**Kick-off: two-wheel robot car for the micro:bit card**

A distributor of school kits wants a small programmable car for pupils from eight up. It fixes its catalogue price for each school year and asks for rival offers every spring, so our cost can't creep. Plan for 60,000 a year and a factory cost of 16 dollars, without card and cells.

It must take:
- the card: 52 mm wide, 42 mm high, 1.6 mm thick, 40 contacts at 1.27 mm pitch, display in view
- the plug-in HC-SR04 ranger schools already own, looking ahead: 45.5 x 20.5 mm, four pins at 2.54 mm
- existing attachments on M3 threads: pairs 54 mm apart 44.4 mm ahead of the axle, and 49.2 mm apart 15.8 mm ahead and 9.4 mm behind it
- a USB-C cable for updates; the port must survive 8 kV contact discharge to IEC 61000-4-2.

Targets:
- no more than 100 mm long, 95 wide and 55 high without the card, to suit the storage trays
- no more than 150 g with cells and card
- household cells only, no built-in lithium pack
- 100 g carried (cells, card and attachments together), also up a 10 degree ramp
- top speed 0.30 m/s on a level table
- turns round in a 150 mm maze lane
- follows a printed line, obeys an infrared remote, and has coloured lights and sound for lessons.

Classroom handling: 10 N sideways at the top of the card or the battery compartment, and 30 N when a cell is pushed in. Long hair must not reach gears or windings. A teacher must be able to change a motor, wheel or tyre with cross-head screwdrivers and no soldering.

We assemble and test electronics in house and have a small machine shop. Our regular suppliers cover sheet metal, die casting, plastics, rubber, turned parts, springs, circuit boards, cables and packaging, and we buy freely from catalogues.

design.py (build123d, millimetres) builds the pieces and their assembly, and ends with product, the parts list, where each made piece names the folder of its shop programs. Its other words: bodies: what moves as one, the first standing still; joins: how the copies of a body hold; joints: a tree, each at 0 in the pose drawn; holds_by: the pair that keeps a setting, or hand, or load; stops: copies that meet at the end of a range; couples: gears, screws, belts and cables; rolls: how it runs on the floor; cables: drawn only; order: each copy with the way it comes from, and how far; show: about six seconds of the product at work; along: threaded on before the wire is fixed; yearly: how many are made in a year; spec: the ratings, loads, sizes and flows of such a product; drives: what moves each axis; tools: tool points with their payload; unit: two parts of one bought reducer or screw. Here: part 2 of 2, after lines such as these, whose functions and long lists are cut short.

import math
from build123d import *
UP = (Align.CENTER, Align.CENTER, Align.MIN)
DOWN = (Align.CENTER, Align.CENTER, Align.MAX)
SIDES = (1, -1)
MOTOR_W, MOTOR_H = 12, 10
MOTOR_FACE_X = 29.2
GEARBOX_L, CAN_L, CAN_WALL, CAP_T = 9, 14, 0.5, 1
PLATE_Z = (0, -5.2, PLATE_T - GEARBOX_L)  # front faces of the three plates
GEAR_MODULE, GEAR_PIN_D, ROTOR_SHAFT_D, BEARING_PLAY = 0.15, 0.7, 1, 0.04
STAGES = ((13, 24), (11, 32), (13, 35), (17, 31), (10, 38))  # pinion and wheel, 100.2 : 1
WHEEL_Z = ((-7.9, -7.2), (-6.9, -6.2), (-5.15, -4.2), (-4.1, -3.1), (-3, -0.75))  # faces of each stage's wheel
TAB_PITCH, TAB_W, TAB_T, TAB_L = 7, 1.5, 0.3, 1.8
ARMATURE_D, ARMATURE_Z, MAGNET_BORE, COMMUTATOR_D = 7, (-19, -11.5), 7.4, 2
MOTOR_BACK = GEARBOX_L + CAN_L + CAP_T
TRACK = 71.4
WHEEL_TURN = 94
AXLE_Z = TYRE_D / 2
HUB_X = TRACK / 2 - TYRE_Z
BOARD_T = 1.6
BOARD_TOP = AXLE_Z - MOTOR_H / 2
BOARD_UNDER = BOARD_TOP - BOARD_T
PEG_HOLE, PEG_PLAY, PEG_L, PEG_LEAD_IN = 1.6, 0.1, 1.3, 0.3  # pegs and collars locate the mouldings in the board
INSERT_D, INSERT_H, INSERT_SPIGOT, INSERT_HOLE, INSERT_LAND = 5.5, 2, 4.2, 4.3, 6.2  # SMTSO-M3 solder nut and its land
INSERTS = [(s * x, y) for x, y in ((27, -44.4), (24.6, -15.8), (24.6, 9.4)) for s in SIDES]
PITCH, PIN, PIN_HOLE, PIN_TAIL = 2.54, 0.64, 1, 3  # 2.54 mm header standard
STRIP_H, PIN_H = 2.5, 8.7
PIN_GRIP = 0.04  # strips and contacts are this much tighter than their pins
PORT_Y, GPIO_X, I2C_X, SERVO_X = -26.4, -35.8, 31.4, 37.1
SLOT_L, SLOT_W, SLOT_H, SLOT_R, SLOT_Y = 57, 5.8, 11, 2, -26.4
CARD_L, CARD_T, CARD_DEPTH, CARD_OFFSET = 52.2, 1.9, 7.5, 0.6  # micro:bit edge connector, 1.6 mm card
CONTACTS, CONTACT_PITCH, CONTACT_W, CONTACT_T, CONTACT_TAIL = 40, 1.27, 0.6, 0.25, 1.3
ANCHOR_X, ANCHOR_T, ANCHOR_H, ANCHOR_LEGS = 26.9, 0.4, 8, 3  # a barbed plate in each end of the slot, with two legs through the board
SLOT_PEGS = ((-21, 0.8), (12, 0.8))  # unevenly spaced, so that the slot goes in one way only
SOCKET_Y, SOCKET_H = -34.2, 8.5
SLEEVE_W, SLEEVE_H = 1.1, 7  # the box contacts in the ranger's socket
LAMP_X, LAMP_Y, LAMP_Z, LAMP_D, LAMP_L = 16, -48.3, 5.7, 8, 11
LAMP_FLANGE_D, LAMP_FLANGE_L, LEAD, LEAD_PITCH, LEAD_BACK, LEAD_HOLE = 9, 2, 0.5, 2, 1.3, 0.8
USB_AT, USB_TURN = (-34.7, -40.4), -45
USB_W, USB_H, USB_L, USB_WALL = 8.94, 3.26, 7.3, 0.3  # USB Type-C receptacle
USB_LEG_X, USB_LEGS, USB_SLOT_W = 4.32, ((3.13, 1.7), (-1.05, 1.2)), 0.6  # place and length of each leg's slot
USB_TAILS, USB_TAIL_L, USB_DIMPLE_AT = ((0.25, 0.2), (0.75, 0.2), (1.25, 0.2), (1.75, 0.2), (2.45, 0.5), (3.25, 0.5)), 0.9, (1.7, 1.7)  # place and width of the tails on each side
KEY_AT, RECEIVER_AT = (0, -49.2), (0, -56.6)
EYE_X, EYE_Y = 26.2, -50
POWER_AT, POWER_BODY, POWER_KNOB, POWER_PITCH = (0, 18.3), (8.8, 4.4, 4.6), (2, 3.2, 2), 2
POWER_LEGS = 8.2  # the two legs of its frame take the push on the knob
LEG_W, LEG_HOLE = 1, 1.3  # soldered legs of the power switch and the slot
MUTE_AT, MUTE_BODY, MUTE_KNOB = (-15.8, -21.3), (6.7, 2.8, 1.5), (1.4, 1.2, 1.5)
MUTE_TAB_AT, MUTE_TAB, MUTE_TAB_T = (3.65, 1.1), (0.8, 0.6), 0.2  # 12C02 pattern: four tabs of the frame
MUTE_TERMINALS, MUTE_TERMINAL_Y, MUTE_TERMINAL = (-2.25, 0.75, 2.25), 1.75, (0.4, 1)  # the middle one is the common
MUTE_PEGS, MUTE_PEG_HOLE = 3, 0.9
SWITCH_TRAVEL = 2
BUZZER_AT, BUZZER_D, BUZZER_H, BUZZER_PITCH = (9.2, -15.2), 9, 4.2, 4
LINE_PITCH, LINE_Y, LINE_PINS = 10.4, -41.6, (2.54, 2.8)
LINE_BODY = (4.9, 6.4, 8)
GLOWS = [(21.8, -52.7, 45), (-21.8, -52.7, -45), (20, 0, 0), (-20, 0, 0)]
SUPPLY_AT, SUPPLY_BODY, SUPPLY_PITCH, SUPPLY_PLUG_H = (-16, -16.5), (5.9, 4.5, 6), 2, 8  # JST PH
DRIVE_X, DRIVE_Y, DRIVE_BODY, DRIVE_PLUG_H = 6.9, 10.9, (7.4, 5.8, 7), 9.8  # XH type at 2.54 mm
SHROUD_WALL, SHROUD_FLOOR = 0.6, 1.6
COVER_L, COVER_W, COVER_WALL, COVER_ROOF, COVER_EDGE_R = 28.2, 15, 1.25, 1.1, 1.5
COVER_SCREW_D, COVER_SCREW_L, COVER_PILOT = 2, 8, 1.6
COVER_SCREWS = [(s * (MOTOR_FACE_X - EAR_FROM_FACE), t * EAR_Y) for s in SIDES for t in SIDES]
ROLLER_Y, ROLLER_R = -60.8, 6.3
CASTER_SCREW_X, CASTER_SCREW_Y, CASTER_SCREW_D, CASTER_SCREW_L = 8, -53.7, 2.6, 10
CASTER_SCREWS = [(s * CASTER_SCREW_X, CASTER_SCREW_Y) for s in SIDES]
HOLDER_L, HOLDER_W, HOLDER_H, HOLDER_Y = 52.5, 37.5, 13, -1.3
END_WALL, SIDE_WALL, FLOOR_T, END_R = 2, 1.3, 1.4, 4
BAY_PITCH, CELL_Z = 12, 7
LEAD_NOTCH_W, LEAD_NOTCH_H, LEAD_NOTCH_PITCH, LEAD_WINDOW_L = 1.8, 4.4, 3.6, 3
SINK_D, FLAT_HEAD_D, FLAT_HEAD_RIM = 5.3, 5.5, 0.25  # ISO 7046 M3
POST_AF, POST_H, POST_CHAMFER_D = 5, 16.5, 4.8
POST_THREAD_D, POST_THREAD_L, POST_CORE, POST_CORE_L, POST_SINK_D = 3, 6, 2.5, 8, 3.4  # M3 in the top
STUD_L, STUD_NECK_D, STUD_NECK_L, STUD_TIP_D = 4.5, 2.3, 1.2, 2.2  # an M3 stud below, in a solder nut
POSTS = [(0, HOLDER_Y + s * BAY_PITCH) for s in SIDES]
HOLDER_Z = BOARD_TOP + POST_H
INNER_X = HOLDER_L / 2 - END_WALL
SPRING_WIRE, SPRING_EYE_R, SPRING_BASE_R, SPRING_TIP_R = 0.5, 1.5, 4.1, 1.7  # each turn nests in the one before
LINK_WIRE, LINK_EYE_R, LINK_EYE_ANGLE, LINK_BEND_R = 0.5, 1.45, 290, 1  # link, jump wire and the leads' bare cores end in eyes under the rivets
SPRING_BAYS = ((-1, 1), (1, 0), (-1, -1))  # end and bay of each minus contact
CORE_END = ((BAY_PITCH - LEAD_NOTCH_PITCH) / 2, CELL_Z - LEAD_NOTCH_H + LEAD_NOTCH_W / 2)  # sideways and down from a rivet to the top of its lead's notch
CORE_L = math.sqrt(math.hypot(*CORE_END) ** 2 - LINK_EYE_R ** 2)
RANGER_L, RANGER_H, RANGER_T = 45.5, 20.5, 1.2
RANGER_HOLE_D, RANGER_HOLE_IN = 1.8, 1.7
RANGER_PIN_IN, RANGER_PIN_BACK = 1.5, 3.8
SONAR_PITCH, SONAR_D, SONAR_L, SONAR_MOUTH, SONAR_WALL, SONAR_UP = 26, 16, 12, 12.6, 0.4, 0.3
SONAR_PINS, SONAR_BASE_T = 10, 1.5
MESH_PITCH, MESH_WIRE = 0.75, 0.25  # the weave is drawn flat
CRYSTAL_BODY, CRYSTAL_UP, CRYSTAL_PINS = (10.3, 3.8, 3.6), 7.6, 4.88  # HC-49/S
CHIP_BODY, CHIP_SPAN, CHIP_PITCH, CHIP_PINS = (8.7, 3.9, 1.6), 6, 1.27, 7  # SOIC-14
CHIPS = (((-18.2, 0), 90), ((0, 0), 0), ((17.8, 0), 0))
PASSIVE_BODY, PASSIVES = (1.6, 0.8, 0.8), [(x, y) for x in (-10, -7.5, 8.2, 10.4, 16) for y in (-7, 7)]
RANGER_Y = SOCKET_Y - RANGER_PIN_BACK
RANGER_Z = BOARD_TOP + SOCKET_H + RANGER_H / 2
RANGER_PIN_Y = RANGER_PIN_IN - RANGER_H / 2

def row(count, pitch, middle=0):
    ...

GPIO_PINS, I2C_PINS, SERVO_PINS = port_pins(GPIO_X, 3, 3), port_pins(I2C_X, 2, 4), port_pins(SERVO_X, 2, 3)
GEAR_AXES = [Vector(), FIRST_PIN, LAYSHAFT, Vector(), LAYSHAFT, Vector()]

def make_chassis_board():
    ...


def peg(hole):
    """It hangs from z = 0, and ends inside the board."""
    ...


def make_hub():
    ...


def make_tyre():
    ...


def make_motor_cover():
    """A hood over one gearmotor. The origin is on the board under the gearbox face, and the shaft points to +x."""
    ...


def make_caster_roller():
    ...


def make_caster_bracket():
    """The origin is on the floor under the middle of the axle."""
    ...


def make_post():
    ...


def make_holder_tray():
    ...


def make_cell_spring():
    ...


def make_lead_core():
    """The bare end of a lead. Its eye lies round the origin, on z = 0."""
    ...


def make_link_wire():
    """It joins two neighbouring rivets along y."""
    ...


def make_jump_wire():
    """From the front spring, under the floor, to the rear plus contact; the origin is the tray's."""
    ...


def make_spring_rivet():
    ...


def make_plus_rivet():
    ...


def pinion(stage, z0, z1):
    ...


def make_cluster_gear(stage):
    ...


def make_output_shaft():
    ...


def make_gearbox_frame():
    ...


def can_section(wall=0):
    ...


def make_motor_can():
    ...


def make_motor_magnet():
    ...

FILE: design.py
def make_motor_rotor():
    back, front = ARMATURE_Z
    with BuildPart() as rotor:
        with BuildSketch(Plane.XY.offset(back)):
            Circle(ARMATURE_D / 2)
            with PolarLocations(1.3, 3):
                Rectangle(ARMATURE_D, 0.8, align=(Align.MIN, Align.CENTER), mode=Mode.SUBTRACT)
        extrude(amount=front - back)
        with Locations((0, 0, (back + front) / 2)), PolarLocations(1.7, 3, 60):
            Box(1.8, 2.2, front - back + 2)  # the three coils
        with Locations((0, 0, back)):
            Cylinder(COMMUTATOR_D / 2, GEARBOX_L + CAN_L + back - 0.1, align=DOWN)
        with Locations((0, 0, -MOTOR_BACK - 1)):
            Cylinder(ROTOR_SHAFT_D / 2, MOTOR_BACK + 1 + WHEEL_Z[0][1], align=UP)
        add(pinion(0, PLATE_Z[2] + 0.1, WHEEL_Z[0][1]))
    return rotor.part


def make_motor_cap():
    with BuildPart() as cap:
        extrude(Pos(Z=-MOTOR_BACK) * can_section(), CAP_T)
        with Locations((0, 0, -MOTOR_BACK)):
            Cylinder(2.5, 1.5, align=DOWN)  # holds the rear bush
            Cylinder((ROTOR_SHAFT_D + BEARING_PLAY) / 2, 4, mode=Mode.SUBTRACT)
            with GridLocations(TAB_PITCH, 0, 2, 1):
                Box(TAB_T, TAB_W, CAP_T, align=UP, mode=Mode.SUBTRACT)
    return cap.part


def make_motor_tab():
    """A solder tab, and the brush that it carries to the commutator."""
    with BuildPart() as tab:
        with Locations((TAB_PITCH / 2, 0, -MOTOR_BACK - TAB_L)):
            Box(TAB_T, TAB_W, TAB_L + CAP_T + 1.6, align=UP)
        with BuildSketch(Plane.XY.offset(CAP_T + 0.6 - MOTOR_BACK)):
            rub, root = COMMUTATOR_D / 2, TAB_PITCH / 2
            Polygon((root, TAB_W / 2 - 0.2), (root, TAB_W / 2), (rub, rub + 0.15), (-0.5, rub + 0.15), (-0.5, rub), (rub, rub), align=None)
        extrude(amount=1)
        with Locations((TAB_PITCH / 2, 0, 0.6 - MOTOR_BACK - TAB_L)):
            Cylinder(0.3, 1, rotation=(0, 90, 0), mode=Mode.SUBTRACT)
    return tab.part


# ---------------------------------------------------------------- bought: parts of the boards, standing on z = 0

def make_slot_anchor():
    """A stamped plate across the slot: barbs hold it in the housing, and its legs stand fore and aft of the card."""
    wide, inside, barb = (ANCHOR_LEGS + LEG_W) / 2, (ANCHOR_LEGS - LEG_W) / 2, 0.3
    half = [(inside, 0), (inside, -PIN_TAIL + barb), (ANCHOR_LEGS / 2, -PIN_TAIL), (wide, -PIN_TAIL + barb), (wide, 1), (wide - barb, 1),
            (wide - barb, ANCHOR_H / 3), (wide, ANCHOR_H / 3), (wide - barb, ANCHOR_H * 2 / 3), (wide, ANCHOR_H * 2 / 3), (wide - 2 * barb, ANCHOR_H)]
    with BuildPart() as anchor:
        with BuildSketch(Plane.YZ):
            Polygon(*half, *[(-y, z) for y, z in half[::-1]], align=None)
        extrude(amount=ANCHOR_T / 2, both=True)
    return anchor.part


def make_card_slot():
    anchor, locating_peg = make_slot_anchor(), peg(PEG_HOLE)
    with BuildPart() as slot:
        with BuildSketch():
            RectangleRounded(SLOT_L, SLOT_W, SLOT_R)
        extrude(amount=SLOT_H)
        with Locations((0, CARD_OFFSET, SLOT_H)):
            Box(CARD_L, CARD_T, CARD_DEPTH, align=DOWN, mode=Mode.SUBTRACT)
        chamfer(slot.edges().group_by(Axis.Z)[-1], 0.3)
        with Locations((0, CARD_OFFSET - CARD_T / 2, 0)), GridLocations(CONTACT_PITCH, 0, CONTACTS, 1):
            Box(CONTACT_W, 0.8, SLOT_H - 1, align=(Align.CENTER, Align.MAX, Align.MIN), mode=Mode.SUBTRACT)
            Box(CONTACT_W, SLOT_W, CONTACT_T, align=(Align.CENTER, Align.MAX, Align.MIN), mode=Mode.SUBTRACT)
        with GridLocations(2 * ANCHOR_X, 0, 2, 1):
            add(anchor, mode=Mode.SUBTRACT)
        with Locations(*SLOT_PEGS):
            add(locating_peg)
    return slot.part


def make_slot_contacts():
    wall, tail, t = CARD_OFFSET - CARD_T / 2 - 0.8, -SLOT_W / 2 - CONTACT_TAIL, CONTACT_T
    with BuildPart() as contacts:
        with BuildSketch(*[Plane.YZ.offset(x) for x in row(CONTACTS, CONTACT_PITCH)]):
            Polygon((tail, 0), (wall + t, 0), (wall + t, 3), (wall + 1.4, 7.5), (wall + t + 0.2, 9.5), (wall + 0.2, 9.5), (wall + 1.4 - t, 7.5),
                    (wall, 3), (wall, t), (tail, t), align=None)
        extrude(amount=CONTACT_W / 2, both=True)
    return contacts.part


def make_pin_strip(count):
    with BuildPart() as strip:
        with BuildSketch():
            with GridLocations(PITCH, 0, count, 1):
                RectangleRounded(PITCH + 0.01, PITCH - 0.04, 0.45)
            Rectangle(PITCH * count - 1, PITCH - 0.9)
            with GridLocations(PITCH, 0, count, 1):
                Rectangle(PIN - PIN_GRIP, PIN - PIN_GRIP, mode=Mode.SUBTRACT)
        extrude(amount=STRIP_H)
    return strip.part


def make_header_pin():
    with BuildPart() as pin:
        with Locations((0, 0, -PIN_TAIL)):
            Box(PIN, PIN, PIN_H + PIN_TAIL, align=UP)
        chamfer(pin.edges().filter_by(Axis.Z, reverse=True), 0.2)
    return pin.part


def tails(places, size):
    with BuildPart() as part:
        with Locations(*places):
            Box(size, size, PIN_TAIL, align=DOWN)
    return part.part


def make_ranger_socket():
    with BuildPart() as socket:
        Box(4 * PITCH + 0.4, PITCH, SOCKET_H, align=UP)
        with GridLocations(PITCH, 0, 4, 1):
            Box(SLEEVE_W - PIN_GRIP, SLEEVE_W - PIN_GRIP, SLEEVE_H, align=UP, mode=Mode.SUBTRACT)
        with Locations((0, 0, SOCKET_H)), GridLocations(PITCH, 0, 4, 1):
            Box(PIN + 0.2, PIN + 0.2, SOCKET_H - SLEEVE_H, align=DOWN, mode=Mode.SUBTRACT)
            Cone(PIN / 2, 0.9, 0.6, align=DOWN, mode=Mode.SUBTRACT)
    return socket.part


def make_ranger_contact():
    with BuildPart() as contact:
        Box(SLEEVE_W, SLEEVE_W, SLEEVE_H, align=UP)
        with Locations((0, 0, SLEEVE_H)):
            Box(PIN - PIN_GRIP, PIN - PIN_GRIP, SLEEVE_H - 1, align=DOWN, mode=Mode.SUBTRACT)
        add(tails([(0, 0)], PIN))
    return contact.part


def make_headlight():
    """The lens points to -y; the origin is on the board under its back."""
    with BuildPart() as lens:
        with BuildSketch(Plane.XY.offset(LAMP_Z)) as section:
            Rectangle(LAMP_D / 2, LAMP_L, align=(Align.MIN, Align.MAX))
            fillet(section.vertices().group_by(Axis.Y)[0].sort_by(Axis.X)[-1], LAMP_D / 2 - 0.05)
            Rectangle(LAMP_FLANGE_D / 2, LAMP_FLANGE_L, align=(Align.MIN, Align.MAX))
        revolve(axis=Axis((0, 0, LAMP_Z), (0, 1, 0)))
    return lens.part


def bent_pins(places, size, reach, low):
    """Square pins that run from y = 0 to the reach at z = 0, then down to low."""
    with BuildPart() as pins:
        with BuildSketch(*[Plane.YZ.offset(x) for x in places]) as side:
            half = size / 2
            Polygon((0, half), (0, -half), (reach - half, -half), (reach - half, low), (reach + half, low), (reach + half, half), align=None)
            fillet(side.vertices().group_by(Axis.Y)[-1].sort_by(Axis.X)[-1], size)
        extrude(amount=size / 2, both=True)
    return pins.part


def make_headlight_leads():
    return bent_pins(row(4, LEAD_PITCH), LEAD, LEAD_BACK, -LAMP_Z - PIN_TAIL)


def make_usb_shell():
    with BuildPart() as shell:
        with BuildSketch(Plane.XZ):
            with Locations((0, USB_H / 2)):
                RectangleRounded(USB_W, USB_H, 1.3)
                RectangleRounded(USB_W - 2 * USB_WALL, USB_H - 2 * USB_WALL, 1.3 - USB_WALL, mode=Mode.SUBTRACT)
        extrude(amount=USB_L / 2, both=True)
        for y, length in USB_LEGS:
            with Locations(*[(s * USB_LEG_X, y, USB_H / 2) for s in SIDES]):
                Box(USB_WALL, length - 0.7, USB_H / 2 + 1, align=DOWN)
        # two dimples stake the shell to its insulator
        with Locations(*[(s * USB_DIMPLE_AT[0], USB_DIMPLE_AT[1], USB_H) for s in SIDES]):
            Cone(0.4, 0.6, USB_WALL / 2, align=DOWN, mode=Mode.SUBTRACT)
    return shell.part


def make_usb_contacts():
    """The tails, which leave the back of the insulator."""
    with BuildPart() as contacts:
        for x, wide in USB_TAILS:
            with BuildSketch(*[Plane.YZ.offset(s * x).shift_origin((s * x, USB_L / 2, 0)) for s in SIDES]):
                Polygon((0, 0), (USB_TAIL_L, 0), (USB_TAIL_L, 0.15), (0.15, 0.15), (0.15, USB_H / 2), (0, USB_H / 2), align=None)
            extrude(amount=wide / 2, both=True)
    return contacts.part


def make_usb_tongue():
    with BuildPart() as tongue:
        with BuildSketch(Plane.XZ.offset(-USB_L / 2)):
            with Locations((0, USB_H / 2)):
                RectangleRounded(USB_W - 2 * USB_WALL, USB_H - 2 * USB_WALL, 1.3 - USB_WALL)
        extrude(amount=1.1)
        with Locations((0, USB_L / 2, USB_H / 2)):
            Box(6.7, USB_L - 1.7, 0.7, align=(Align.CENTER, Align.MAX, Align.CENTER))
    return tongue.part


def make_key():
    with BuildPart() as key:
        with BuildSketch() as outline:
            Rectangle(4.2, 3.2)
            chamfer(outline.vertices(), 0.3)
        extrude(amount=1.7)
        with GridLocations(4, 2.15, 2, 2):
            Box(1.1, 0.55, 0.3, align=UP)
        with BuildSketch():
            SlotOverall(3, 2.3)
        extrude(amount=2.6)
        fillet(key.edges().group_by(Axis.Z)[-1], 0.2)
    return key.part


def make_remote_receiver():
    with BuildPart() as receiver:
        Box(4, 5, 2.6, align=UP)
        with Locations((0, -1, 2.5), (0, 1, 2.5)):
            Sphere(1.45)
    return receiver.part


def make_receiver_leads():
    with BuildPart() as leads:
        with BuildSketch(*[Plane.XZ.offset(y) for y in row(2, PITCH)]):
            Polygon((2, 1.2), (2, 1), (2.3, 1), (2.5, 0), (3.5, 0), (3.5, 0.2), (2.7, 0.2), (2.5, 1.2), align=None)
        extrude(amount=0.3, both=True)
        mirror(about=Plane.YZ)
    return leads.part


def make_light_sensor():
    with BuildPart() as sensor:
        Box(2, 1.25, 0.4, align=UP)
        with BuildSketch():
            Rectangle(1.4, 1.25)
        extrude(amount=1.1, taper=6)
    return sensor.part


def make_ambient_lamp():
    with BuildPart() as lamp:
        Box(5, 5, 1.6, align=UP)
        with Locations((0, 0, 1.6)):
            Cone(1.7, 2, 0.3, align=DOWN, mode=Mode.SUBTRACT)
        with GridLocations(4.6, 3.3, 2, 2):
            Box(0.8, 0.9, 0.9, align=UP)
    return lamp.part


def make_line_sensor():
    with BuildPart() as sensor:
        Box(*LINE_BODY, align=UP)
        with Locations((0, 0, LINE_BODY[2])), GridLocations(0, LINE_PINS[1] + 0.3, 1, 2):
            Cylinder(1.35, 1.6, align=DOWN, mode=Mode.SUBTRACT)
            with Locations((0, 0, -1.6)):
                Sphere(1.3)
        add(tails([(x, y) for x in row(2, LINE_PINS[0]) for y in row(2, LINE_PINS[1])], LEAD))
    return sensor.part


def make_buzzer():
    with BuildPart() as buzzer:
        Cylinder(BUZZER_D / 2, BUZZER_H, align=UP)
        chamfer(buzzer.edges().group_by(Axis.Z)[-1], 0.3)
        with Locations((0, 0, BUZZER_H)):
            Hole(1, 1)
        add(tails([(x, 0) for x in row(2, BUZZER_PITCH)], LEAD))
    return buzzer.part


def make_power_switch():
    with BuildPart() as switch:
        Box(*POWER_BODY, align=UP)
        with Locations((0, 0, POWER_BODY[2] / 2)):
            Box(POWER_KNOB[0] + SWITCH_TRAVEL + 2.1, 2.1, POWER_KNOB[2] + 0.7, mode=Mode.SUBTRACT)
            Box(POWER_KNOB[0] + SWITCH_TRAVEL, POWER_BODY[1], POWER_KNOB[2] + 0.1, align=(Align.CENTER, Align.MIN, Align.CENTER), mode=Mode.SUBTRACT)
        add(tails([(x, 0) for x in row(3, POWER_PITCH)], LEAD))
        with GridLocations(POWER_LEGS, 0, 2, 1):
            Box(0.4, LEG_W, PIN_TAIL, align=DOWN)
    return switch.part


def make_power_slider():
    with BuildPart() as slider:
        Box(POWER_KNOB[0] + 2, 2, POWER_KNOB[2] + 0.6)
        Box(POWER_KNOB[0], POWER_BODY[1] / 2 + POWER_KNOB[1], POWER_KNOB[2], align=(Align.CENTER, Align.MIN, Align.CENTER))
        with Locations((0, POWER_BODY[1] / 2 + POWER_KNOB[1])), GridLocations(0.8, 0, 2, 1):
            Cylinder(0.2, POWER_KNOB[2], mode=Mode.SUBTRACT)
    return slider.part


def make_buzzer_switch():
    with BuildPart() as switch:
        Box(*MUTE_BODY, align=UP)
        with GridLocations(2 * MUTE_TAB_AT[0], 2 * MUTE_TAB_AT[1], 2, 2):
            Box(*MUTE_TAB, MUTE_TAB_T, align=UP)
        with Locations(*[(x, MUTE_TERMINAL_Y) for x in MUTE_TERMINALS]):
            Box(*MUTE_TERMINAL, MUTE_TAB_T, align=UP)
        with GridLocations(MUTE_PEGS, 0, 2, 1):
            Cylinder((MUTE_PEG_HOLE - 2 * PEG_PLAY) / 2, 0.5, align=DOWN)
        with Locations((0, 0, MUTE_BODY[2] / 2)):
            Box(MUTE_KNOB[0] + SWITCH_TRAVEL + 2.1, 1.9, 1.1, mode=Mode.SUBTRACT)
            Box(MUTE_KNOB[0] + SWITCH_TRAVEL, MUTE_KNOB[1] + 0.1, MUTE_BODY[2], align=UP, mode=Mode.SUBTRACT)
    return switch.part


def make_buzzer_slider():
    with BuildPart() as slider:
        Box(MUTE_KNOB[0] + 2, 1.8, 1)
        Box(MUTE_KNOB[0], MUTE_KNOB[1], MUTE_BODY[2] / 2 + MUTE_KNOB[2], align=UP)
    return slider.part


def shrouded_header(body, pitch, pin):
    length, width, high = body
    with BuildPart() as header:
        Box(*body, align=UP)
        with Locations((0, 0, SHROUD_FLOOR)):
            Box(length - 2 * SHROUD_WALL, width - 2 * SHROUD_WALL, high, align=UP, mode=Mode.SUBTRACT)
            Box(pitch, width, high, align=(Align.CENTER, Align.MAX, Align.MIN), mode=Mode.SUBTRACT)  # keyway
            with GridLocations(pitch, 0, 2, 1):
                Box(pin, pin, high - SHROUD_FLOOR - 0.8, align=UP)
        add(tails([(x, 0) for x in row(2, pitch)], pin))
    return header.part


def keyed_plug(body, pitch, pin, top):
    length, width, high = body
    with BuildPart() as plug:
        with Locations((0, 0, SHROUD_FLOOR)):
            Box(length - 2 * SHROUD_WALL, width - 2 * SHROUD_WALL, top - SHROUD_FLOOR, align=UP)
            Box(pitch - 0.2, width / 2, top - SHROUD_FLOOR, align=(Align.CENTER, Align.MAX, Align.MIN))  # key
            with GridLocations(pitch, 0, 2, 1):
                Box(pin - PIN_GRIP, pin - PIN_GRIP, high - SHROUD_FLOOR - 0.5, align=UP, mode=Mode.SUBTRACT)
        with Locations((0, 0, top)):
            Box(length, width - 2 * SHROUD_WALL, 0.8, align=DOWN)
            with GridLocations(pitch, 0, 2, 1):
                Hole(0.7, 1)
    return plug.part


def make_insert():
    with BuildPart() as insert:
        Cylinder(INSERT_D / 2, INSERT_H, align=UP)
        Cylinder(INSERT_SPIGOT / 2, BOARD_T, align=DOWN)
        Cylinder(3 / 2, 2 * INSERT_D, mode=Mode.SUBTRACT)  # M3
    return insert.part


# ---------------------------------------------------------------- bought: ranger

def make_ranger_board():
    with BuildPart() as board:
        with BuildSketch():
            Rectangle(RANGER_L, RANGER_H)
            with GridLocations(RANGER_L - 2 * RANGER_HOLE_IN, RANGER_H - 2 * RANGER_HOLE_IN, 2, 2):
                Circle(RANGER_HOLE_D / 2, mode=Mode.SUBTRACT)
            with Locations((0, SONAR_UP)), GridLocations(SONAR_PITCH, SONAR_PINS, 2, 2):
                Circle(PIN_HOLE / 2, mode=Mode.SUBTRACT)
            with Locations((0, RANGER_PIN_Y)), GridLocations(PITCH, 0, 4, 1):
                Circle(PIN_HOLE / 2, mode=Mode.SUBTRACT)
            with Locations((0, CRYSTAL_UP)), GridLocations(CRYSTAL_PINS, 0, 2, 1):
                Circle(LEAD_HOLE / 2, mode=Mode.SUBTRACT)
        extrude(amount=RANGER_T)
    return board.part


def make_ranger_chips():
    """Line driver, controller, amplifier and passives, on the back of the board"""
    with BuildPart() as chips:
        with Locations(*[Location(at, turn) for at, turn in CHIPS]):
            Box(*CHIP_BODY, align=DOWN)
        with Locations(*PASSIVES):
            Box(PASSIVE_BODY[0] - 0.6, *PASSIVE_BODY[1:], align=DOWN)
    return chips.part


def make_ranger_solder():
    """The tinned metal on the board: the chips' legs, the passives' ends, the rings of the corner holes and the joints of the pins."""
    leg = (CHIP_SPAN - CHIP_BODY[1]) / 2
    with BuildPart() as solder:
        with Locations(*[Location(at, turn) for at, turn in CHIPS]), GridLocations(CHIP_PITCH, CHIP_SPAN - leg, CHIP_PINS, 2):
            Box(0.4, leg, CHIP_BODY[2] / 2, align=DOWN)
        with Locations(*PASSIVES), GridLocations(PASSIVE_BODY[0] - 0.3, 0, 2, 1):
            Box(0.3, *PASSIVE_BODY[1:], align=DOWN)
        with Locations((0, 0, RANGER_T)):
            with GridLocations(RANGER_L - 2 * RANGER_HOLE_IN, RANGER_H - 2 * RANGER_HOLE_IN, 2, 2):
                Cylinder(RANGER_HOLE_D / 2 + 0.3, 0.1, align=UP)
                Cylinder(RANGER_HOLE_D / 2, 0.1, align=UP, mode=Mode.SUBTRACT)
            with Locations((0, RANGER_PIN_Y)), GridLocations(PITCH, 0, 4, 1):
                Cone(0.85, PIN_HOLE / 2, 0.6, align=UP)
                Box(PIN, PIN, 0.6, align=UP, mode=Mode.SUBTRACT)
    return solder.part


def make_sonar_can():
    with BuildPart() as can:
        Cylinder(SONAR_D / 2, SONAR_L, align=UP)
        fillet(can.edges().group_by(Axis.Z)[-1], 0.6)
        Cylinder(SONAR_D / 2 - SONAR_WALL, SONAR_L - SONAR_WALL, align=UP, mode=Mode.SUBTRACT)
        Cylinder(SONAR_MOUTH / 2, SONAR_L, align=UP, mode=Mode.SUBTRACT)
    return can.part


def make_sonar_mesh():
    spots = row(round(SONAR_MOUTH / MESH_PITCH), MESH_PITCH)
    with BuildPart() as mesh:
        with BuildSketch(Plane.XY.offset(SONAR_L - SONAR_WALL).rotated((0, 0, 30))):
            Circle(SONAR_D / 2 - SONAR_WALL)
            with Locations(*[(x, y) for x in spots for y in spots if math.hypot(x, y) < SONAR_MOUTH / 2]):
                Rectangle(MESH_PITCH - MESH_WIRE, MESH_PITCH - MESH_WIRE, mode=Mode.SUBTRACT)
        extrude(amount=-MESH_WIRE)
    return mesh.part


def make_sonar_base():
    with BuildPart() as base:
        Cylinder(SONAR_D / 2 - SONAR_WALL, SONAR_BASE_T, align=UP)
        Cylinder(2.5, SONAR_BASE_T + 2.5, align=UP)
        add(tails([(0, y) for y in row(2, SONAR_PINS)], PIN))
    return base.part


def make_sonar_cone():
    """The piezo disc on its diaphragm, and the cone that radiates."""
    with BuildPart() as cone:
        with BuildSketch(Plane.XZ.shift_origin((0, 0, SONAR_BASE_T + 2.5))):
            Polygon((0, 0), (4.6, 0), (4.6, 0.4), (0.8, 0.4), (3.5, 2.4), (3.3, 2.5), (0.6, 0.7), (0, 0.9), align=None)
        revolve(axis=Axis.Z)
    return cone.part


def make_crystal():
    length, width, high = CRYSTAL_BODY
    with BuildPart() as crystal:
        with BuildSketch():
            SlotOverall(length, width)
        extrude(amount=high)
        fillet(crystal.edges().group_by(Axis.Z)[-1], 0.4)
        with BuildSketch():
            SlotOverall(length + 0.9, width + 0.9)
        extrude(amount=0.6)
        with GridLocations(CRYSTAL_PINS, 0, 2, 1):
            Cylinder(LEAD / 2, RANGER_T + 0.8, align=DOWN)
    return crystal.part


def make_ranger_pin():
    return bent_pins([0], PIN, RANGER_T + 1 + RANGER_PIN_BACK, -RANGER_PIN_IN - 5.5)


# ---------------------------------------------------------------- bought: screws

def cross_recess(top, across, depth):
    with BuildPart() as recess:
        for angle in (0, 90):
            with BuildSketch(Plane.XZ.rotated((0, 0, angle))):
                Polygon((-across / 2, top), (-across / 6, top - depth), (across / 6, top - depth), (across / 2, top), align=None)
            extrude(amount=across / 9, both=True)
    return recess.part


def pan_screw(d, length, head_d, head_h, point=0):
    with BuildPart() as screw:
        Cylinder(head_d / 2, head_h, align=UP)
        fillet(screw.edges().group_by(Axis.Z)[-1], 0.55 * head_h)
        Cylinder(d / 2, length, align=DOWN)
        chamfer(screw.edges().group_by(Axis.Z)[0], point or d / 9)
        add(cross_recess(head_h, 0.6 * head_d, 0.7 * head_h), mode=Mode.SUBTRACT)
    return screw.part


def make_holder_screw():
    """The origin is in the middle of the head's top."""
    with BuildPart() as screw:
        with BuildSketch(Plane.XZ):
            head, shank = FLAT_HEAD_D / 2, 3 / 2
            Polygon((0, 0), (0, -6), (shank - 0.3, -6), (shank, -5.7), (shank, shank - head - FLAT_HEAD_RIM), (head, -FLAT_HEAD_RIM), (head, 0), align=None)
        revolve(axis=Axis.Z)
        add(cross_recess(0, 3.2, 1.6), mode=Mode.SUBTRACT)
    return screw.part


# ---------------------------------------------------------------- places

def on_board(x, y, turn=0, z=0):
    return Location((x, y, BOARD_TOP + z), (0, 0, turn))


def under_board(x, y, turn=0):
    return Location((x, y, BOARD_UNDER), (0, 0, turn)) * Rot(180, 0, 0)


def on_axle(side, x):
    return Plane((side * x, 0, AXLE_Z), x_dir=(0, side, 0), z_dir=(side, 0, 0)).location


def on_end_wall(end, bay, lift=0):
    return Plane((end * (INNER_X - lift), HOLDER_Y + bay * BAY_PITCH, HOLDER_Z + CELL_Z), x_dir=(0, 0, 1), z_dir=(-end, 0, 0)).location


def on_lead_rivet(bay, toward):
    """The stem of a lead's core points to its notch."""
    stem = math.degrees(math.atan2(-LINK_EYE_R, -CORE_L))
    return on_end_wall(1, bay) * Rot(Z=math.degrees(math.atan2(toward * CORE_END[0], -CORE_END[1])) - stem)


HOLDER = Location((0, HOLDER_Y, HOLDER_Z))
MOTORS = [on_axle(s, MOTOR_FACE_X) for s in SIDES]
RANGER = Location((0, RANGER_Y, RANGER_Z), (90, 0, 0))
SONARS = [RANGER * Pos(x, SONAR_UP, RANGER_T) for x in row(2, SONAR_PITCH)]
RANGER_PIN_Z = RANGER_Z + RANGER_PIN_Y
HOLDER_SCREW_Z = HOLDER_Z + FLOOR_T + (FLAT_HEAD_D - SINK_D) / 2 + FLAT_HEAD_RIM

if __name__ == "__main__":
    hub, tyre, cover, post = make_hub(), make_tyre(), make_motor_cover(), make_post()
    spring, spring_rivet, plus_rivet = make_cell_spring(), make_spring_rivet(), make_plus_rivet()
    frame, can, magnet, rotor = make_gearbox_frame(), make_motor_can(), make_motor_magnet(), make_motor_rotor()
    cap, tab, shaft, gears = make_motor_cap(), make_motor_tab(), make_output_shaft(), [make_cluster_gear(k) for k in range(4)]
    strip2, strip3, pin, insert = make_pin_strip(2), make_pin_strip(3), make_header_pin(), make_insert()
    lens, leads, eye, glow, line = make_headlight(), make_headlight_leads(), make_light_sensor(), make_ambient_lamp(), make_line_sensor()
    sonar_can, sonar_mesh, sonar_base, sonar_cone = make_sonar_can(), make_sonar_mesh(), make_sonar_base(), make_sonar_cone()
    drive_socket, drive_plug = shrouded_header(DRIVE_BODY, PITCH, PIN), keyed_plug(DRIVE_BODY, PITCH, PIN, DRIVE_PLUG_H)
    caster_screw, cover_screw = pan_screw(CASTER_SCREW_D, CASTER_SCREW_L, 4.9, 2.1, 1), pan_screw(COVER_SCREW_D, COVER_SCREW_L, 3.8, 1.6, 0.8)
    holder_screw, ranger_pin, sleeve, anchor, lead_core = make_holder_screw(), make_ranger_pin(), make_ranger_contact(), make_slot_anchor(), make_lead_core()
    assembly = Compound(children=[
        Location((0, 0, BOARD_UNDER)) * make_chassis_board(),  # Chassis board-1
        *[on_axle(s, HUB_X) * Rot(Z=WHEEL_TURN) * hub for s in SIDES],  # Hub
        *[on_axle(s, TRACK / 2) * Rot(Z=WHEEL_TURN) * tyre for s in SIDES],  # Tyre
        *[at * frame for at in MOTORS],  # Gearbox frame
        *[at * can for at in MOTORS],  # Motor can
        *[at * Rot(Z=a) * magnet for at in MOTORS for a in (0, 180)],  # Motor magnet
        *[at * cap for at in MOTORS],  # Motor cap
        *[at * Rot(Z=a) * tab for at in MOTORS for a in (0, 180)],  # Motor tab
        *[at * rotor for at in MOTORS],  # Motor rotor
        *[at * Pos(GEAR_AXES[1]) * gears[0] for at in MOTORS],  # First gear
        *[at * Pos(GEAR_AXES[2]) * gears[1] for at in MOTORS],  # Second gear
        *[at * Pos(GEAR_AXES[3]) * gears[2] for at in MOTORS],  # Third gear
        *[at * Pos(GEAR_AXES[4]) * gears[3] for at in MOTORS],  # Fourth gear
        *[at * Rot(Z=WHEEL_TURN) * shaft for at in MOTORS],  # Output shaft
        *[on_board(s * MOTOR_FACE_X, 0, 90 - 90 * s) * cover for s in SIDES],  # Motor cover
        *[under_board(x, y) * cover_screw for x, y in COVER_SCREWS],  # Cover screw
        Location() * make_caster_bracket(),  # Caster bracket-1
        Location((0, ROLLER_Y, ROLLER_R), (0, 90, 0)) * Rot(Z=20) * make_caster_roller(),  # Caster roller-1
        *[on_board(x, y, 30) * caster_screw for x, y in CASTER_SCREWS],  # Caster screw
        *[on_board(x, y) * post for x, y in POSTS],  # Post
        HOLDER * make_holder_tray(),  # Holder tray-1
        *[Location((x, y, HOLDER_SCREW_Z), (0, 0, a)) * holder_screw for (x, y), a in zip(POSTS, (45, 0))],  # Holder screw
        *[on_end_wall(end, bay, LINK_WIRE) * spring for end, bay in SPRING_BAYS],  # Cell spring
        *[on_end_wall(end, bay, LINK_WIRE + SPRING_WIRE) * spring_rivet for end, bay in SPRING_BAYS],  # Spring rivet
        *[on_end_wall(-end, bay, LINK_WIRE) * plus_rivet for end, bay in SPRING_BAYS],  # Plus rivet
        on_end_wall(-1, 0.5) * Rot(Z=180) * make_link_wire(),  # Link wire-1
        HOLDER * make_jump_wire(),  # Jump wire-1
        *[on_lead_rivet(bay, toward) * lead_core for bay, toward in ((-1, 1), (0, -1))],  # Lead core
        *[under_board(x, y) * insert for x, y in INSERTS + POSTS],  # Threaded insert
        on_board(0, SLOT_Y) * make_card_slot(),  # Card slot-1
        on_board(0, SLOT_Y) * make_slot_contacts(),  # Slot contacts-1
        *[on_board(s * ANCHOR_X, SLOT_Y) * anchor for s in SIDES],  # Slot anchor
        on_board(GPIO_X, PORT_Y) * strip3,  # Signal strip-1
        on_board(GPIO_X, PORT_Y - PITCH) * strip3,  # Supply strip-1
        on_board(GPIO_X, PORT_Y - 2 * PITCH) * strip3,  # Ground strip-1
        *[on_board(x, PORT_Y) * strip2 for x in (I2C_X, SERVO_X)],  # Short signal strip
        on_board(I2C_X, PORT_Y - PITCH) * strip2,  # Short clock strip-1
        *[on_board(x, PORT_Y - 2 * PITCH) * strip2 for x in (I2C_X, SERVO_X)],  # Short ground strip
        *[on_board(x, PORT_Y - k * PITCH) * strip2 for x, k in ((I2C_X, 3), (SERVO_X, 1))],  # Short supply strip

        *[on_board(x, y) * pin for x, y in GPIO_PINS + I2C_PINS + SERVO_PINS],  # Header pin
        on_board(0, SOCKET_Y) * make_ranger_socket(),  # Ranger socket-1
        *[on_board(x, SOCKET_Y) * sleeve for x in row(4, PITCH)],  # Ranger contact
        *[on_board(s * LAMP_X, LAMP_Y) * lens for s in SIDES],  # Headlight
        *[on_board(s * LAMP_X, LAMP_Y, z=LAMP_Z) * leads for s in SIDES],  # Headlight leads
        on_board(*USB_AT, USB_TURN) * make_usb_shell(),  # USB shell-1
        on_board(*USB_AT, USB_TURN) * make_usb_tongue(),  # USB tongue-1
        on_board(*USB_AT, USB_TURN) * make_usb_contacts(),  # USB contacts-1
        on_board(*KEY_AT) * make_key(),  # Calibration key-1
        on_board(*RECEIVER_AT) * make_remote_receiver(),  # Remote receiver-1
        on_board(*RECEIVER_AT) * make_receiver_leads(),  # Receiver leads-1
        *[on_board(s * EYE_X, EYE_Y, -45 * s) * eye for s in SIDES],  # Light sensor
        *[under_board(*at) * glow for at in GLOWS],  # Ambient lamp
        *[under_board(x, LINE_Y) * line for x in row(3, LINE_PITCH)],  # Line sensor
        on_board(*BUZZER_AT) * make_buzzer(),  # Buzzer-1
        on_board(*POWER_AT) * make_power_switch(),  # Power switch-1
        on_board(POWER_AT[0] - SWITCH_TRAVEL / 2, POWER_AT[1], z=POWER_BODY[2] / 2) * make_power_slider(),  # Power slider-1
        on_board(*MUTE_AT) * make_buzzer_switch(),  # Buzzer switch-1
        on_board(MUTE_AT[0] - SWITCH_TRAVEL / 2, MUTE_AT[1], z=MUTE_BODY[2] / 2) * make_buzzer_slider(),  # Buzzer slider-1
        on_board(*SUPPLY_AT) * shrouded_header(SUPPLY_BODY, SUPPLY_PITCH, LEAD),  # Battery socket-1
        on_board(*SUPPLY_AT) * keyed_plug(SUPPLY_BODY, SUPPLY_PITCH, LEAD, SUPPLY_PLUG_H),  # Battery plug-1
        *[on_board(s * DRIVE_X, DRIVE_Y) * drive_socket for s in SIDES],  # Motor socket
        *[on_board(s * DRIVE_X, DRIVE_Y) * drive_plug for s in SIDES],  # Motor plug
        RANGER * make_ranger_board(),  # Ranger board-1
        RANGER * make_ranger_chips(),  # Ranger chips-1
        RANGER * make_ranger_solder(),  # Ranger solder-1
        *[at * sonar_can for at in SONARS],  # Transducer can
        *[at * sonar_mesh for at in SONARS],  # Transducer mesh
        *[at * sonar_base for at in SONARS],  # Transducer base
        *[at * sonar_cone for at in SONARS],  # Transducer cone
        RANGER * Pos(0, CRYSTAL_UP, RANGER_T) * make_crystal(),  # Crystal-1
        Location((0, RANGER_Y, RANGER_PIN_Z), (-90, 0, 0)) * make_pin_strip(4),  # Ranger strip-1
        *[Location((x, RANGER_Y - RANGER_T - 1, RANGER_PIN_Z)) * ranger_pin for x in row(4, PITCH)],  # Ranger pin
    ])

# ---------------------------------------------------------------- product

GEARMOTOR = "N20 DC gear motor 5 V, 200 rpm, with 100:1 spur gearbox and hardened output shaft"
SLOT = "micro:bit edge connector, upright, 40 contacts, with pegs and through-hole anchors"
HEADER = "pin header 2.54 mm, colour-coded"
SOCKET_STRIP = "socket strip 2.54 mm, 1 x 4"
HEADLIGHT = "RGB LED 8 mm, diffused, common anode"
USB = "USB-C receptacle, 16 pins"
POWER_SWITCH = "slide switch SK12D07, side knob, 0.3 A"
MUTE_SWITCH = "slide switch MSS12C02, top knob"
RECEIVER = "infrared receiver IRM-H638T, 38 kHz"
CELL_HOLDER = "cell holder 3 x AAA, 52.5 x 37.5 x 13, with 26 AWG leads"
SONAR = "ultrasonic ranger module HC-SR04, 5 V, 15 mA"
BLACK = "#1b1b1d plastic"
WHITE = "#f2f2ee plastic"
GREEN, RED, BLUE = "#7d8f3c plastic", "#c22d35 plastic", "#2361b5 plastic"
MOTOR_PARTS = ["Gearbox frame", "Motor can", "Motor cap", "Motor rotor", "First gear", "Second gear", "Third gear", "Fourth gear", "Output shaft"]
TRAIN = ["Motor rotor", "First gear", "Second gear", "Third gear", "Fourth gear", "Output shaft"]
DRIVE_SIDES = {"left": 1, "right": 2}
BOARD, TRAY = "Chassis board-1", "Holder tray-1"
ABOVE, BELOW = [0, 0, 1], [0, 0, -1]


def bought(name, finish, material, grams, **more):
    return {"bought": name, "finish": finish, "material": material, "grams": grams, **more}


def copies(name, count, first=1):
    return [f"{name}-{k}" for k in range(first, first + count)]


def motor(n):
    return [f"{part}-{n}" for part in MOTOR_PARTS] + copies("Motor magnet", 2, 2 * n - 1) + copies("Motor tab", 2, 2 * n - 1)


def train_joint(side, k):
    return f"{side} {('rotor', 'first gear', 'second gear', 'third gear', 'fourth gear', 'wheel')[k]}"


def put(names, way, travel=20):
    return {"put": names, "from": way, "travel": travel}


def wire(d, finish, *points):
    return {"d": d, "finish": finish, "through": [["chassis", list(at), list(way)] for at, way in points]}


def motor_lead(s, t, colour):
    tab_x, tab_y, pin_x = s * (MOTOR_FACE_X - MOTOR_BACK - TAB_L + 0.6), t * TAB_PITCH / 2, s * (DRIVE_X - t * PITCH / 2)
    roof, plug = BOARD_TOP + MOTOR_H + COVER_ROOF, BOARD_TOP + DRIVE_PLUG_H
    return wire(0.8, colour, ((tab_x, tab_y, AXLE_Z + TAB_W / 2), ABOVE), ((tab_x, tab_y, roof - 0.5), ABOVE),
                (((tab_x + pin_x) / 2, (tab_y + DRIVE_Y) / 2, roof + 3.3 - t * 0.2), (pin_x - tab_x, DRIVE_Y - tab_y, 0)),
                ((pin_x, DRIVE_Y, plug + 0.5), BELOW), ((pin_x, DRIVE_Y, plug - 1), BELOW))


def battery_lead(t, colour, *slack):
    """From the end of its bare core, clear of the spring's coils, down through the notch, in a slack loop behind the card slot, and over an arch into the plug."""
    notch_y = HOLDER_Y - BAY_PITCH / 2 - t * LEAD_NOTCH_PITCH / 2
    pin_x, plug = SUPPLY_AT[0] + t * SUPPLY_PITCH / 2, BOARD_TOP + SUPPLY_PLUG_H
    front, arch = -18.3 - t * 0.7, 5.8 - t * 0.8
    start = (INNER_X - 0.7, notch_y, CONTACT_Z - CORE_END[1])
    return wire(1.3, colour, (start, BELOW), ((INNER_X - 1, notch_y, HOLDER_Z + 0.5), (-0.2, 0, -1)), *slack, ((11, front, 24 - t * 0.9), (-1, 0, 0)),
                ((0, front, 26.6 - t * 0.8), (-1, 0, 0.4)), ((pin_x + arch, SUPPLY_AT[1] - 0.3, plug + arch), (-1, 0.1, 0)),
                ((pin_x + 0.3 * arch, SUPPLY_AT[1], plug + 0.7 * arch), (-1, 0, -1)), ((pin_x, SUPPLY_AT[1], plug), BELOW), ((pin_x, SUPPLY_AT[1], plug - 1), BELOW))


CONTACT_Z = HOLDER_Z + CELL_Z
HOLDER_PARTS = [TRAY, *copies("Cell spring", 3), *copies("Spring rivet", 3), *copies("Plus rivet", 3), "Link wire-1", "Jump wire-1", *copies("Lead core", 2)]
RANGER_PARTS = ["Ranger board-1", "Ranger chips-1", "Ranger solder-1", "Crystal-1", "Ranger strip-1", *copies("Ranger pin", 4),
                *[f"Transducer {part}-{n}" for part in ("can", "mesh", "base", "cone") for n in (1, 2)]]
SOLDERED_ABOVE = ["Slot contacts-1", *copies("Slot anchor", 2), *copies("Ranger contact", 4), "USB shell-1", "USB contacts-1", "Calibration key-1", "Receiver leads-1", "Buzzer-1",
                  "Power switch-1", "Buzzer switch-1", "Battery socket-1", *copies("Motor socket", 2), *copies("Light sensor", 2), *copies("Headlight leads", 2), *copies("Header pin", 23)]
STRIP_OF_PIN = [*[f"{row_name} strip-1" for row_name in ("Signal", "Supply", "Ground") for _ in range(3)],
                *[f"Short {row_name} strip-1" for row_name in ("signal", "clock", "ground", "supply") for _ in range(2)],
                *[f"Short {row_name} strip-2" for row_name in ("signal", "supply", "ground") for _ in range(2)]]
REFLOWED_BELOW = [*copies("Threaded insert", len(INSERTS + POSTS)), *copies("Ambient lamp", 4)]
SOLDERED_BELOW = [*REFLOWED_BELOW, *copies("Line sensor", 3)]

product = {
    "name": "Two-wheel micro:bit robot car",
    "yearly": 60000,
    "pieces": {
        # the finish of the boards is solder mask
        "Chassis board": {"folder": "chassis_board", "material": "FR4", "finish": "#151517 plastic"},
        "Hub": {"folder": "hub", "material": "ABS", "finish": WHITE},
        "Tyre": {"folder": "tyre", "material": "rubber NR", "finish": "black rubber"},
        "Motor cover": {"folder": "motor_cover", "material": "ABS", "finish": BLACK},
        "Caster bracket": {"folder": "caster_bracket", "material": "acetal (POM)", "finish": WHITE},
        "Caster roller": {"folder": "caster_roller", "material": "acetal (POM)", "finish": WHITE},
        "Post": {"folder": "post", "material": "brass C360", "finish": "brass",
                 "threads": [{"male": male, "d": POST_THREAD_D, "pitch": 0.5, "from": [0, 0, a], "to": [0, 0, b]}
                             for male, a, b in ((True, -STUD_L, -STUD_NECK_L), (False, POST_H, POST_H - POST_THREAD_L))]},
        "Holder tray": bought(CELL_HOLDER, BLACK, "PP", 4.8),
        "Cell spring": bought(CELL_HOLDER, "nickel", "spring steel", 0.15),
        "Spring rivet": bought(CELL_HOLDER, "nickel", "brass", 0.11),
        "Plus rivet": bought(CELL_HOLDER, "nickel", "brass", 0.15),
        "Link wire": bought(CELL_HOLDER, "nickel", "copper", 0.05),
        "Jump wire": bought(CELL_HOLDER, "nickel", "copper", 0.14),
        "Lead core": bought(CELL_HOLDER, "nickel", "copper", 0.02),
        "Gearbox frame": bought(GEARMOTOR, "brass", "brass", 2.3),
        "Motor can": bought(GEARMOTOR, "zinc steel", "steel", 2.2),
        "Motor magnet": bought(GEARMOTOR, "dark grey paint", "ferrite", 0.7),
        "Motor cap": bought(GEARMOTOR, BLACK, "PA6", 0.2),
        "Motor tab": bought(GEARMOTOR, "nickel", "brass", 0.02),
        "Motor rotor": bought(GEARMOTOR, "copper", "copper", 2.3),
        "First gear": bought(GEARMOTOR, "steel", "steel", 0.07),
        "Second gear": bought(GEARMOTOR, "steel", "steel", 0.14),
        "Third gear": bought(GEARMOTOR, "steel", "steel", 0.16),
        "Fourth gear": bought(GEARMOTOR, "steel", "steel", 0.19),
        "Output shaft": bought(GEARMOTOR, "steel", "steel", 1),
        "Cover screw": {"bought": "TAPPING 2x8"},
        "Caster screw": {"bought": "TAPPING 2.6x10"},
        "Holder screw": bought("ISO 7046 countersunk screw with cross recess, M3 x 6", "zinc steel", "steel", 0.4,
                               threads=[{"male": True, "d": 3, "pitch": 0.5, "from": [0, 0, -1.5], "to": [0, 0, -6]}]),
        "Threaded insert": bought("solder nut M3, tinned brass", "nickel", "brass", 0.35,
                                  threads=[{"male": False, "d": 3, "pitch": 0.5, "from": [0, 0, -BOARD_T], "to": [0, 0, INSERT_H]}]),
        "Card slot": bought(SLOT, "#26272b plastic", "PA6", 2.8),
        "Slot contacts": bought(SLOT, "nickel", "phosphor bronze", 0.6),
        "Slot anchor": bought(SLOT, "nickel", "brass", 0.11),
        "Signal strip": bought(HEADER, GREEN, "PA6", 0.06),
        "Supply strip": bought(HEADER, RED, "PA6", 0.06),
        "Ground strip": bought(HEADER, BLACK, "PA6", 0.06),
        "Short signal strip": bought(HEADER, GREEN, "PA6", 0.04),
        "Short clock strip": bought(HEADER, BLUE, "PA6", 0.04),
        "Short ground strip": bought(HEADER, BLACK, "PA6", 0.04),
        "Short supply strip": bought(HEADER, RED, "PA6", 0.04),
        "Header pin": bought(HEADER, "gold", "brass", 0.04),
        "Ranger socket": bought(SOCKET_STRIP, BLACK, "PA6", 0.2),
        "Ranger contact": bought(SOCKET_STRIP, "nickel", "phosphor bronze", 0.06),
        "Headlight": bought(HEADLIGHT, "#d9dadf plastic", "epoxy", 0.55),
        "Headlight leads": bought(HEADLIGHT, "nickel", "brass", 0.08),
        "USB shell": bought(USB, "stainless steel", "stainless steel 304", 0.45),
        "USB tongue": bought(USB, BLACK, "PA6", 0.1),
        "USB contacts": bought(USB, "nickel", "phosphor bronze", 0.01),
        "Calibration key": bought("tactile key 4.2 x 3.2", "#d8d3bd plastic", "PA6", 0.06),
        "Remote receiver": bought(RECEIVER, "#0e0e10 plastic", "epoxy", 0.09),
        "Receiver leads": bought(RECEIVER, "nickel", "brass", 0.01),
        "Light sensor": bought("phototransistor 0805", "#e2d9ae plastic", "epoxy", 0.01),
        "Ambient lamp": bought("addressable RGB LED WS2812B-V5, 5 V, 3.3 V data", WHITE, "PA6", 0.1),
        "Line sensor": bought("infrared reflective sensor ITR20001", BLACK, "PC", 0.3),
        "Buzzer": bought("magnetic buzzer 9 mm, 3 V", BLACK, "PA6", 0.6),
        "Power switch": bought(POWER_SWITCH, "nickel", "steel", 0.35),
        "Power slider": bought(POWER_SWITCH, BLACK, "PA6", 0.05),
        "Buzzer switch": bought(MUTE_SWITCH, "nickel", "steel", 0.1),
        "Buzzer slider": bought(MUTE_SWITCH, WHITE, "PA6", 0.02),
        "Battery socket": bought("JST PH header, 2 pins, 2 A", WHITE, "PA6", 0.12),
        "Battery plug": bought("JST PH plug, 2 pins, 2 A", WHITE, "PA6", 0.1),
        "Motor socket": bought("keyed header 2.54 mm, 2 pins, 3 A", WHITE, "PA6", 0.2),
        "Motor plug": bought("keyed plug 2.54 mm, 2 pins, 3 A", WHITE, "PA6", 0.15),
        "Ranger board": bought(SONAR, "#153e78 plastic", "FR4", 2.1),
        "Ranger chips": bought(SONAR, BLACK, "epoxy", 0.35),
        "Ranger solder": bought(SONAR, "nickel", "copper", 0.15),
        "Transducer can": bought(SONAR, "aluminium", "aluminium", 0.7),
        "Transducer mesh": bought(SONAR, "#1a1817 paint", "steel", 0.1),
        "Transducer base": bought(SONAR, BLACK, "PA6", 0.6),
        "Transducer cone": bought(SONAR, "aluminium", "aluminium", 0.2),
        "Crystal": bought(SONAR, "nickel", "steel", 0.5),
        "Ranger strip": bought(SONAR, BLACK, "PA6", 0.08),
        "Ranger pin": bought(SONAR, "nickel", "brass", 0.045),
    },
    "bodies": {
        "chassis": [BOARD],
        **{train_joint(side, 5): [f"Hub-{n}", f"Tyre-{n}", f"Output shaft-{n}"] for side, n in DRIVE_SIDES.items()},
        **{train_joint(side, k): [f"{TRAIN[k]}-{n}"] for side, n in DRIVE_SIDES.items() for k in range(5)},
        "roller": ["Caster roller-1"],
        "power slider": ["Power slider-1"],
        "buzzer slider": ["Buzzer slider-1"],
    },
    "joins": [
        *[[part, BOARD, "solder"] for part in SOLDERED_ABOVE + SOLDERED_BELOW],
        *[[part, "Ranger board-1", "solder"] for part in ("Transducer base-1", "Transducer base-2", "Crystal-1", *copies("Ranger pin", 4))],
        *[[f"Hub-{n}", f"Output shaft-{n}", "press"] for n in (1, 2)],
        *[[f"Tyre-{n}", f"Hub-{n}", "snap"] for n in (1, 2)],  # stretched over the rim and its bead
        *[[part, TRAY, "stake"] for part in copies("Spring rivet", 3) + copies("Plus rivet", 3)],
        *[[f"Motor plug-{n}", f"Motor socket-{n}", "press"] for n in (1, 2)],
        *[[f"Header pin-{k}", strip, "press"] for k, strip in enumerate(STRIP_OF_PIN, 1)],
        ["USB tongue-1", "USB shell-1", "crimp"],
        ["Caster roller-1", "Caster bracket-1", "snap"],
        ["Battery plug-1", "Battery socket-1", "press"],
        *[[contact, "Ranger socket-1", "press"] for contact in copies("Ranger contact", 4)],
        *[[f"Ranger pin-{k}", part, "press"] for k in range(1, 5) for part in ("Ranger strip-1", f"Ranger contact-{k}")],
    ],
    "joints": [
        *[{"name": train_joint(side, k), "type": "hinge", "on": "chassis", "moves": train_joint(side, k),
           "at": list((MOTORS[n - 1] * Pos(GEAR_AXES[k] + Vector(0, 0, WHEEL_Z[max(k - 1, 0)][1]))).position), "axis": [1, 0, 0]}
          for k in (5, 4, 3, 2, 1, 0) for side, n in DRIVE_SIDES.items()],
        {"name": "roller", "type": "hinge", "on": "chassis", "moves": "roller", "at": [0, ROLLER_Y, ROLLER_R], "axis": [1, 0, 0]},
        {"name": "power switch", "type": "slide", "on": "chassis", "moves": "power slider", "at": [*POWER_AT, BOARD_TOP + POWER_BODY[2] / 2],
         "axis": [1, 0, 0], "range": [0, SWITCH_TRAVEL], "holds_by": ["Power slider-1", "Power switch-1"]},
        {"name": "buzzer switch", "type": "slide", "on": "chassis", "moves": "buzzer slider", "at": [*MUTE_AT, BOARD_TOP + MUTE_BODY[2] / 2],
         "axis": [1, 0, 0], "range": [0, SWITCH_TRAVEL], "holds_by": ["Buzzer slider-1", "Buzzer switch-1"]},
    ],
    "stops": [{"joint": f"{name.lower()} switch", "at": at, "between": [f"{name} slider-1", f"{name} switch-1"]} for name in ("Power", "Buzzer") for at in (0, SWITCH_TRAVEL)],
    "couples": [{"follows": train_joint(side, k), "drive": train_joint(side, k + 1), "ratio": -STAGES[k][1] / STAGES[k][0],
                 "between": [f"{TRAIN[k]}-{n}", f"{TRAIN[k + 1]}-{n}"], "unit": True} for side, n in DRIVE_SIDES.items() for k in (4, 3, 2, 1, 0)],
    # 200 rpm running free on 5 V, and 0.31 m/s at the 3.5 V that the controller allows; the stall torque of 0.08 N m is that of like gearmotors, and a quarter of it is taken as rated
    "drives": [{"joint": f"{side} wheel", "by": [f"Motor can-{n}", f"Motor rotor-{n}"], "rated": 0.02, "peak": 0.08, "speed": 1200} for side, n in DRIVE_SIDES.items()],
    # three cells, the card and a small attachment; the rating is an estimate
    "tools": [{"on": TRAY, "at": [0, -BAY_PITCH, CONTACT_Z], "payload_kg": 0.1}],
    "rolls": {"along": [0, -1, 0], "wheels": [["left wheel", "Tyre-1"], ["right wheel", "Tyre-2"], ["roller", "Caster roller-1"]]},
    # VM, 3.5 to 5 V, 1.1 A and 1.5 A for moments: three AAA cells in series, red and black lead, battery plug, resettable fuse (holds 1.1 A, trips at 2.2),
    #   reverse-protection transistor, load switch. It feeds the DRV8847 bridge and two branches, each behind a resettable fuse of its own:
    #   the servo ports with their bare pins (holds 0.5 A, trips at 1) and the boost converter (holds 0.75 A).
    #   The power switch is the stop: it works the gate of the load switch, and so cuts motors and servos from the cells.
    # +5V, 0.5 A, from the MT3608 boost converter, or from the USB socket through a diode: ranger (through its socket), ambient lamps, 3.3 V regulator.
    #   A TVS array behind the USB socket guards its supply and both data lines.
    #   The ranger's 5.1 V echo reaches the card's pin 2 through a resistor, and a Schottky diode clamps it to +3V3.
    # +3V3, 0.3 A, from the AP130: controller, card slot, ports, clip pad, headlights, buzzer, line and light sensors, remote receiver.
    # Left motor: bridge A, left motor socket and plug, two leads. Right motor: bridge B likewise. Each stalls at about 0.55 A; the bridges give 1 A.
    #   A shunt under each bridge limits it to 0.68 A. The controller reads both shunts, and switches off a motor that draws over 0.25 A for 2 s.
    #   It also reads the cells' voltage, and pulses the bridges so that the motors get no more than 3.5 V on average.
    # There are no brakes or encoders; the bridges short the windings to stop.
    # The holder's wires are clamped cold under its rivets. The motors' leads are soldered to their tabs.
    # All leads are crimped to contacts in the plugs; solder and contacts are not drawn
    "cables": [
        battery_lead(1, "red plastic", ((20.6, -14.9, 26.6), (-0.55, -0.65, -0.5))),
        battery_lead(-1, "black plastic", ((20.6, -9.3, 28.6), (-0.5, -0.8, -0.25)), ((15.9, -15.1, 26.3), (-0.65, -0.65, -0.3))),
        *[motor_lead(s, t, "red plastic" if s * t > 0 else "black plastic") for s in SIDES for t in SIDES],
    ],
    "order": [
        put([BOARD], ABOVE),
        put(REFLOWED_BELOW, BELOW),
        put(["Calibration key-1", *copies("Light sensor", 2)], ABOVE),
        put(["Remote receiver-1", "Receiver leads-1"], ABOVE),
        put(["Card slot-1", "Slot contacts-1", *copies("Slot anchor", 2)], ABOVE),
        put(["USB shell-1", "USB tongue-1", "USB contacts-1"], ABOVE),
        put(["Buzzer switch-1", "Buzzer slider-1"], ABOVE),
        put(copies("Line sensor", 3), BELOW),
        put(["Power switch-1", "Power slider-1"], ABOVE),
        put(["Ranger socket-1", *copies("Ranger contact", 4)], ABOVE),
        put(["Buzzer-1", "Battery socket-1", *copies("Motor socket", 2)], ABOVE),
        put(["Signal strip-1", "Supply strip-1", "Ground strip-1", *copies("Short signal strip", 2), "Short clock strip-1",
             *copies("Short ground strip", 2), *copies("Short supply strip", 2), *copies("Header pin", 23)], ABOVE),
        *[put([f"Headlight-{n}", f"Headlight leads-{n}"], ABOVE) for n in (1, 2)],
        {"group": "caster", "steps": [put(["Caster bracket-1"], ABOVE), put(["Caster roller-1"], BELOW)]},
        put(["@caster"], BELOW),
        put(copies("Caster screw", 2), ABOVE),
        # the studs are set with thread locker, so that the holder's screws come out and the posts stay
        put(copies("Post", 2), ABOVE),
        # the leads are put down through the cover's roof and soldered to the motor, which is then pushed in;
        # one arm holds the cover on its pegs while the other drives its two screws
        *[step for side, n in DRIVE_SIDES.items() for step in (
            {"group": f"{side} drive", "steps": [put([f"Motor cover-{n}"], ABOVE), put(motor(n), BELOW)]},
            put([f"@{side} drive"], ABOVE),
            put(copies("Cover screw", 2, 2 * n - 1), BELOW))],
        put(copies("Motor plug", 2), ABOVE),
        # the holder comes with its plug crimped on; one arm holds it up on its slack leads while the other mates the plug
        put(["Battery plug-1"], ABOVE),
        put(HOLDER_PARTS, ABOVE),
        put(copies("Holder screw", 2), ABOVE),
        *[step for (side, n), s in zip(DRIVE_SIDES.items(), SIDES) for step in (
            {"group": f"{side} wheel", "steps": [put([f"Hub-{n}"], ABOVE), put([f"Tyre-{n}"], [-s, 0, 0])]},
            put([f"@{side} wheel"], [s, 0, 0]))],
        put(RANGER_PARTS, ABOVE, 30),
    ],
    "show": [
        {"light": True, "seconds": 0.5},
        {"move": {"roll": 200}, "seconds": 2},
        {"move": {"roll": -60}, "seconds": 2},
        {"move": {"roll": 0}, "seconds": 1},
        {"move": {"power switch": SWITCH_TRAVEL}, "light": False, "seconds": 0.5},
    ],
    "spec": {"size": [90, 85, 44], "grams": 76 + 8, "volts": 4.5},
}
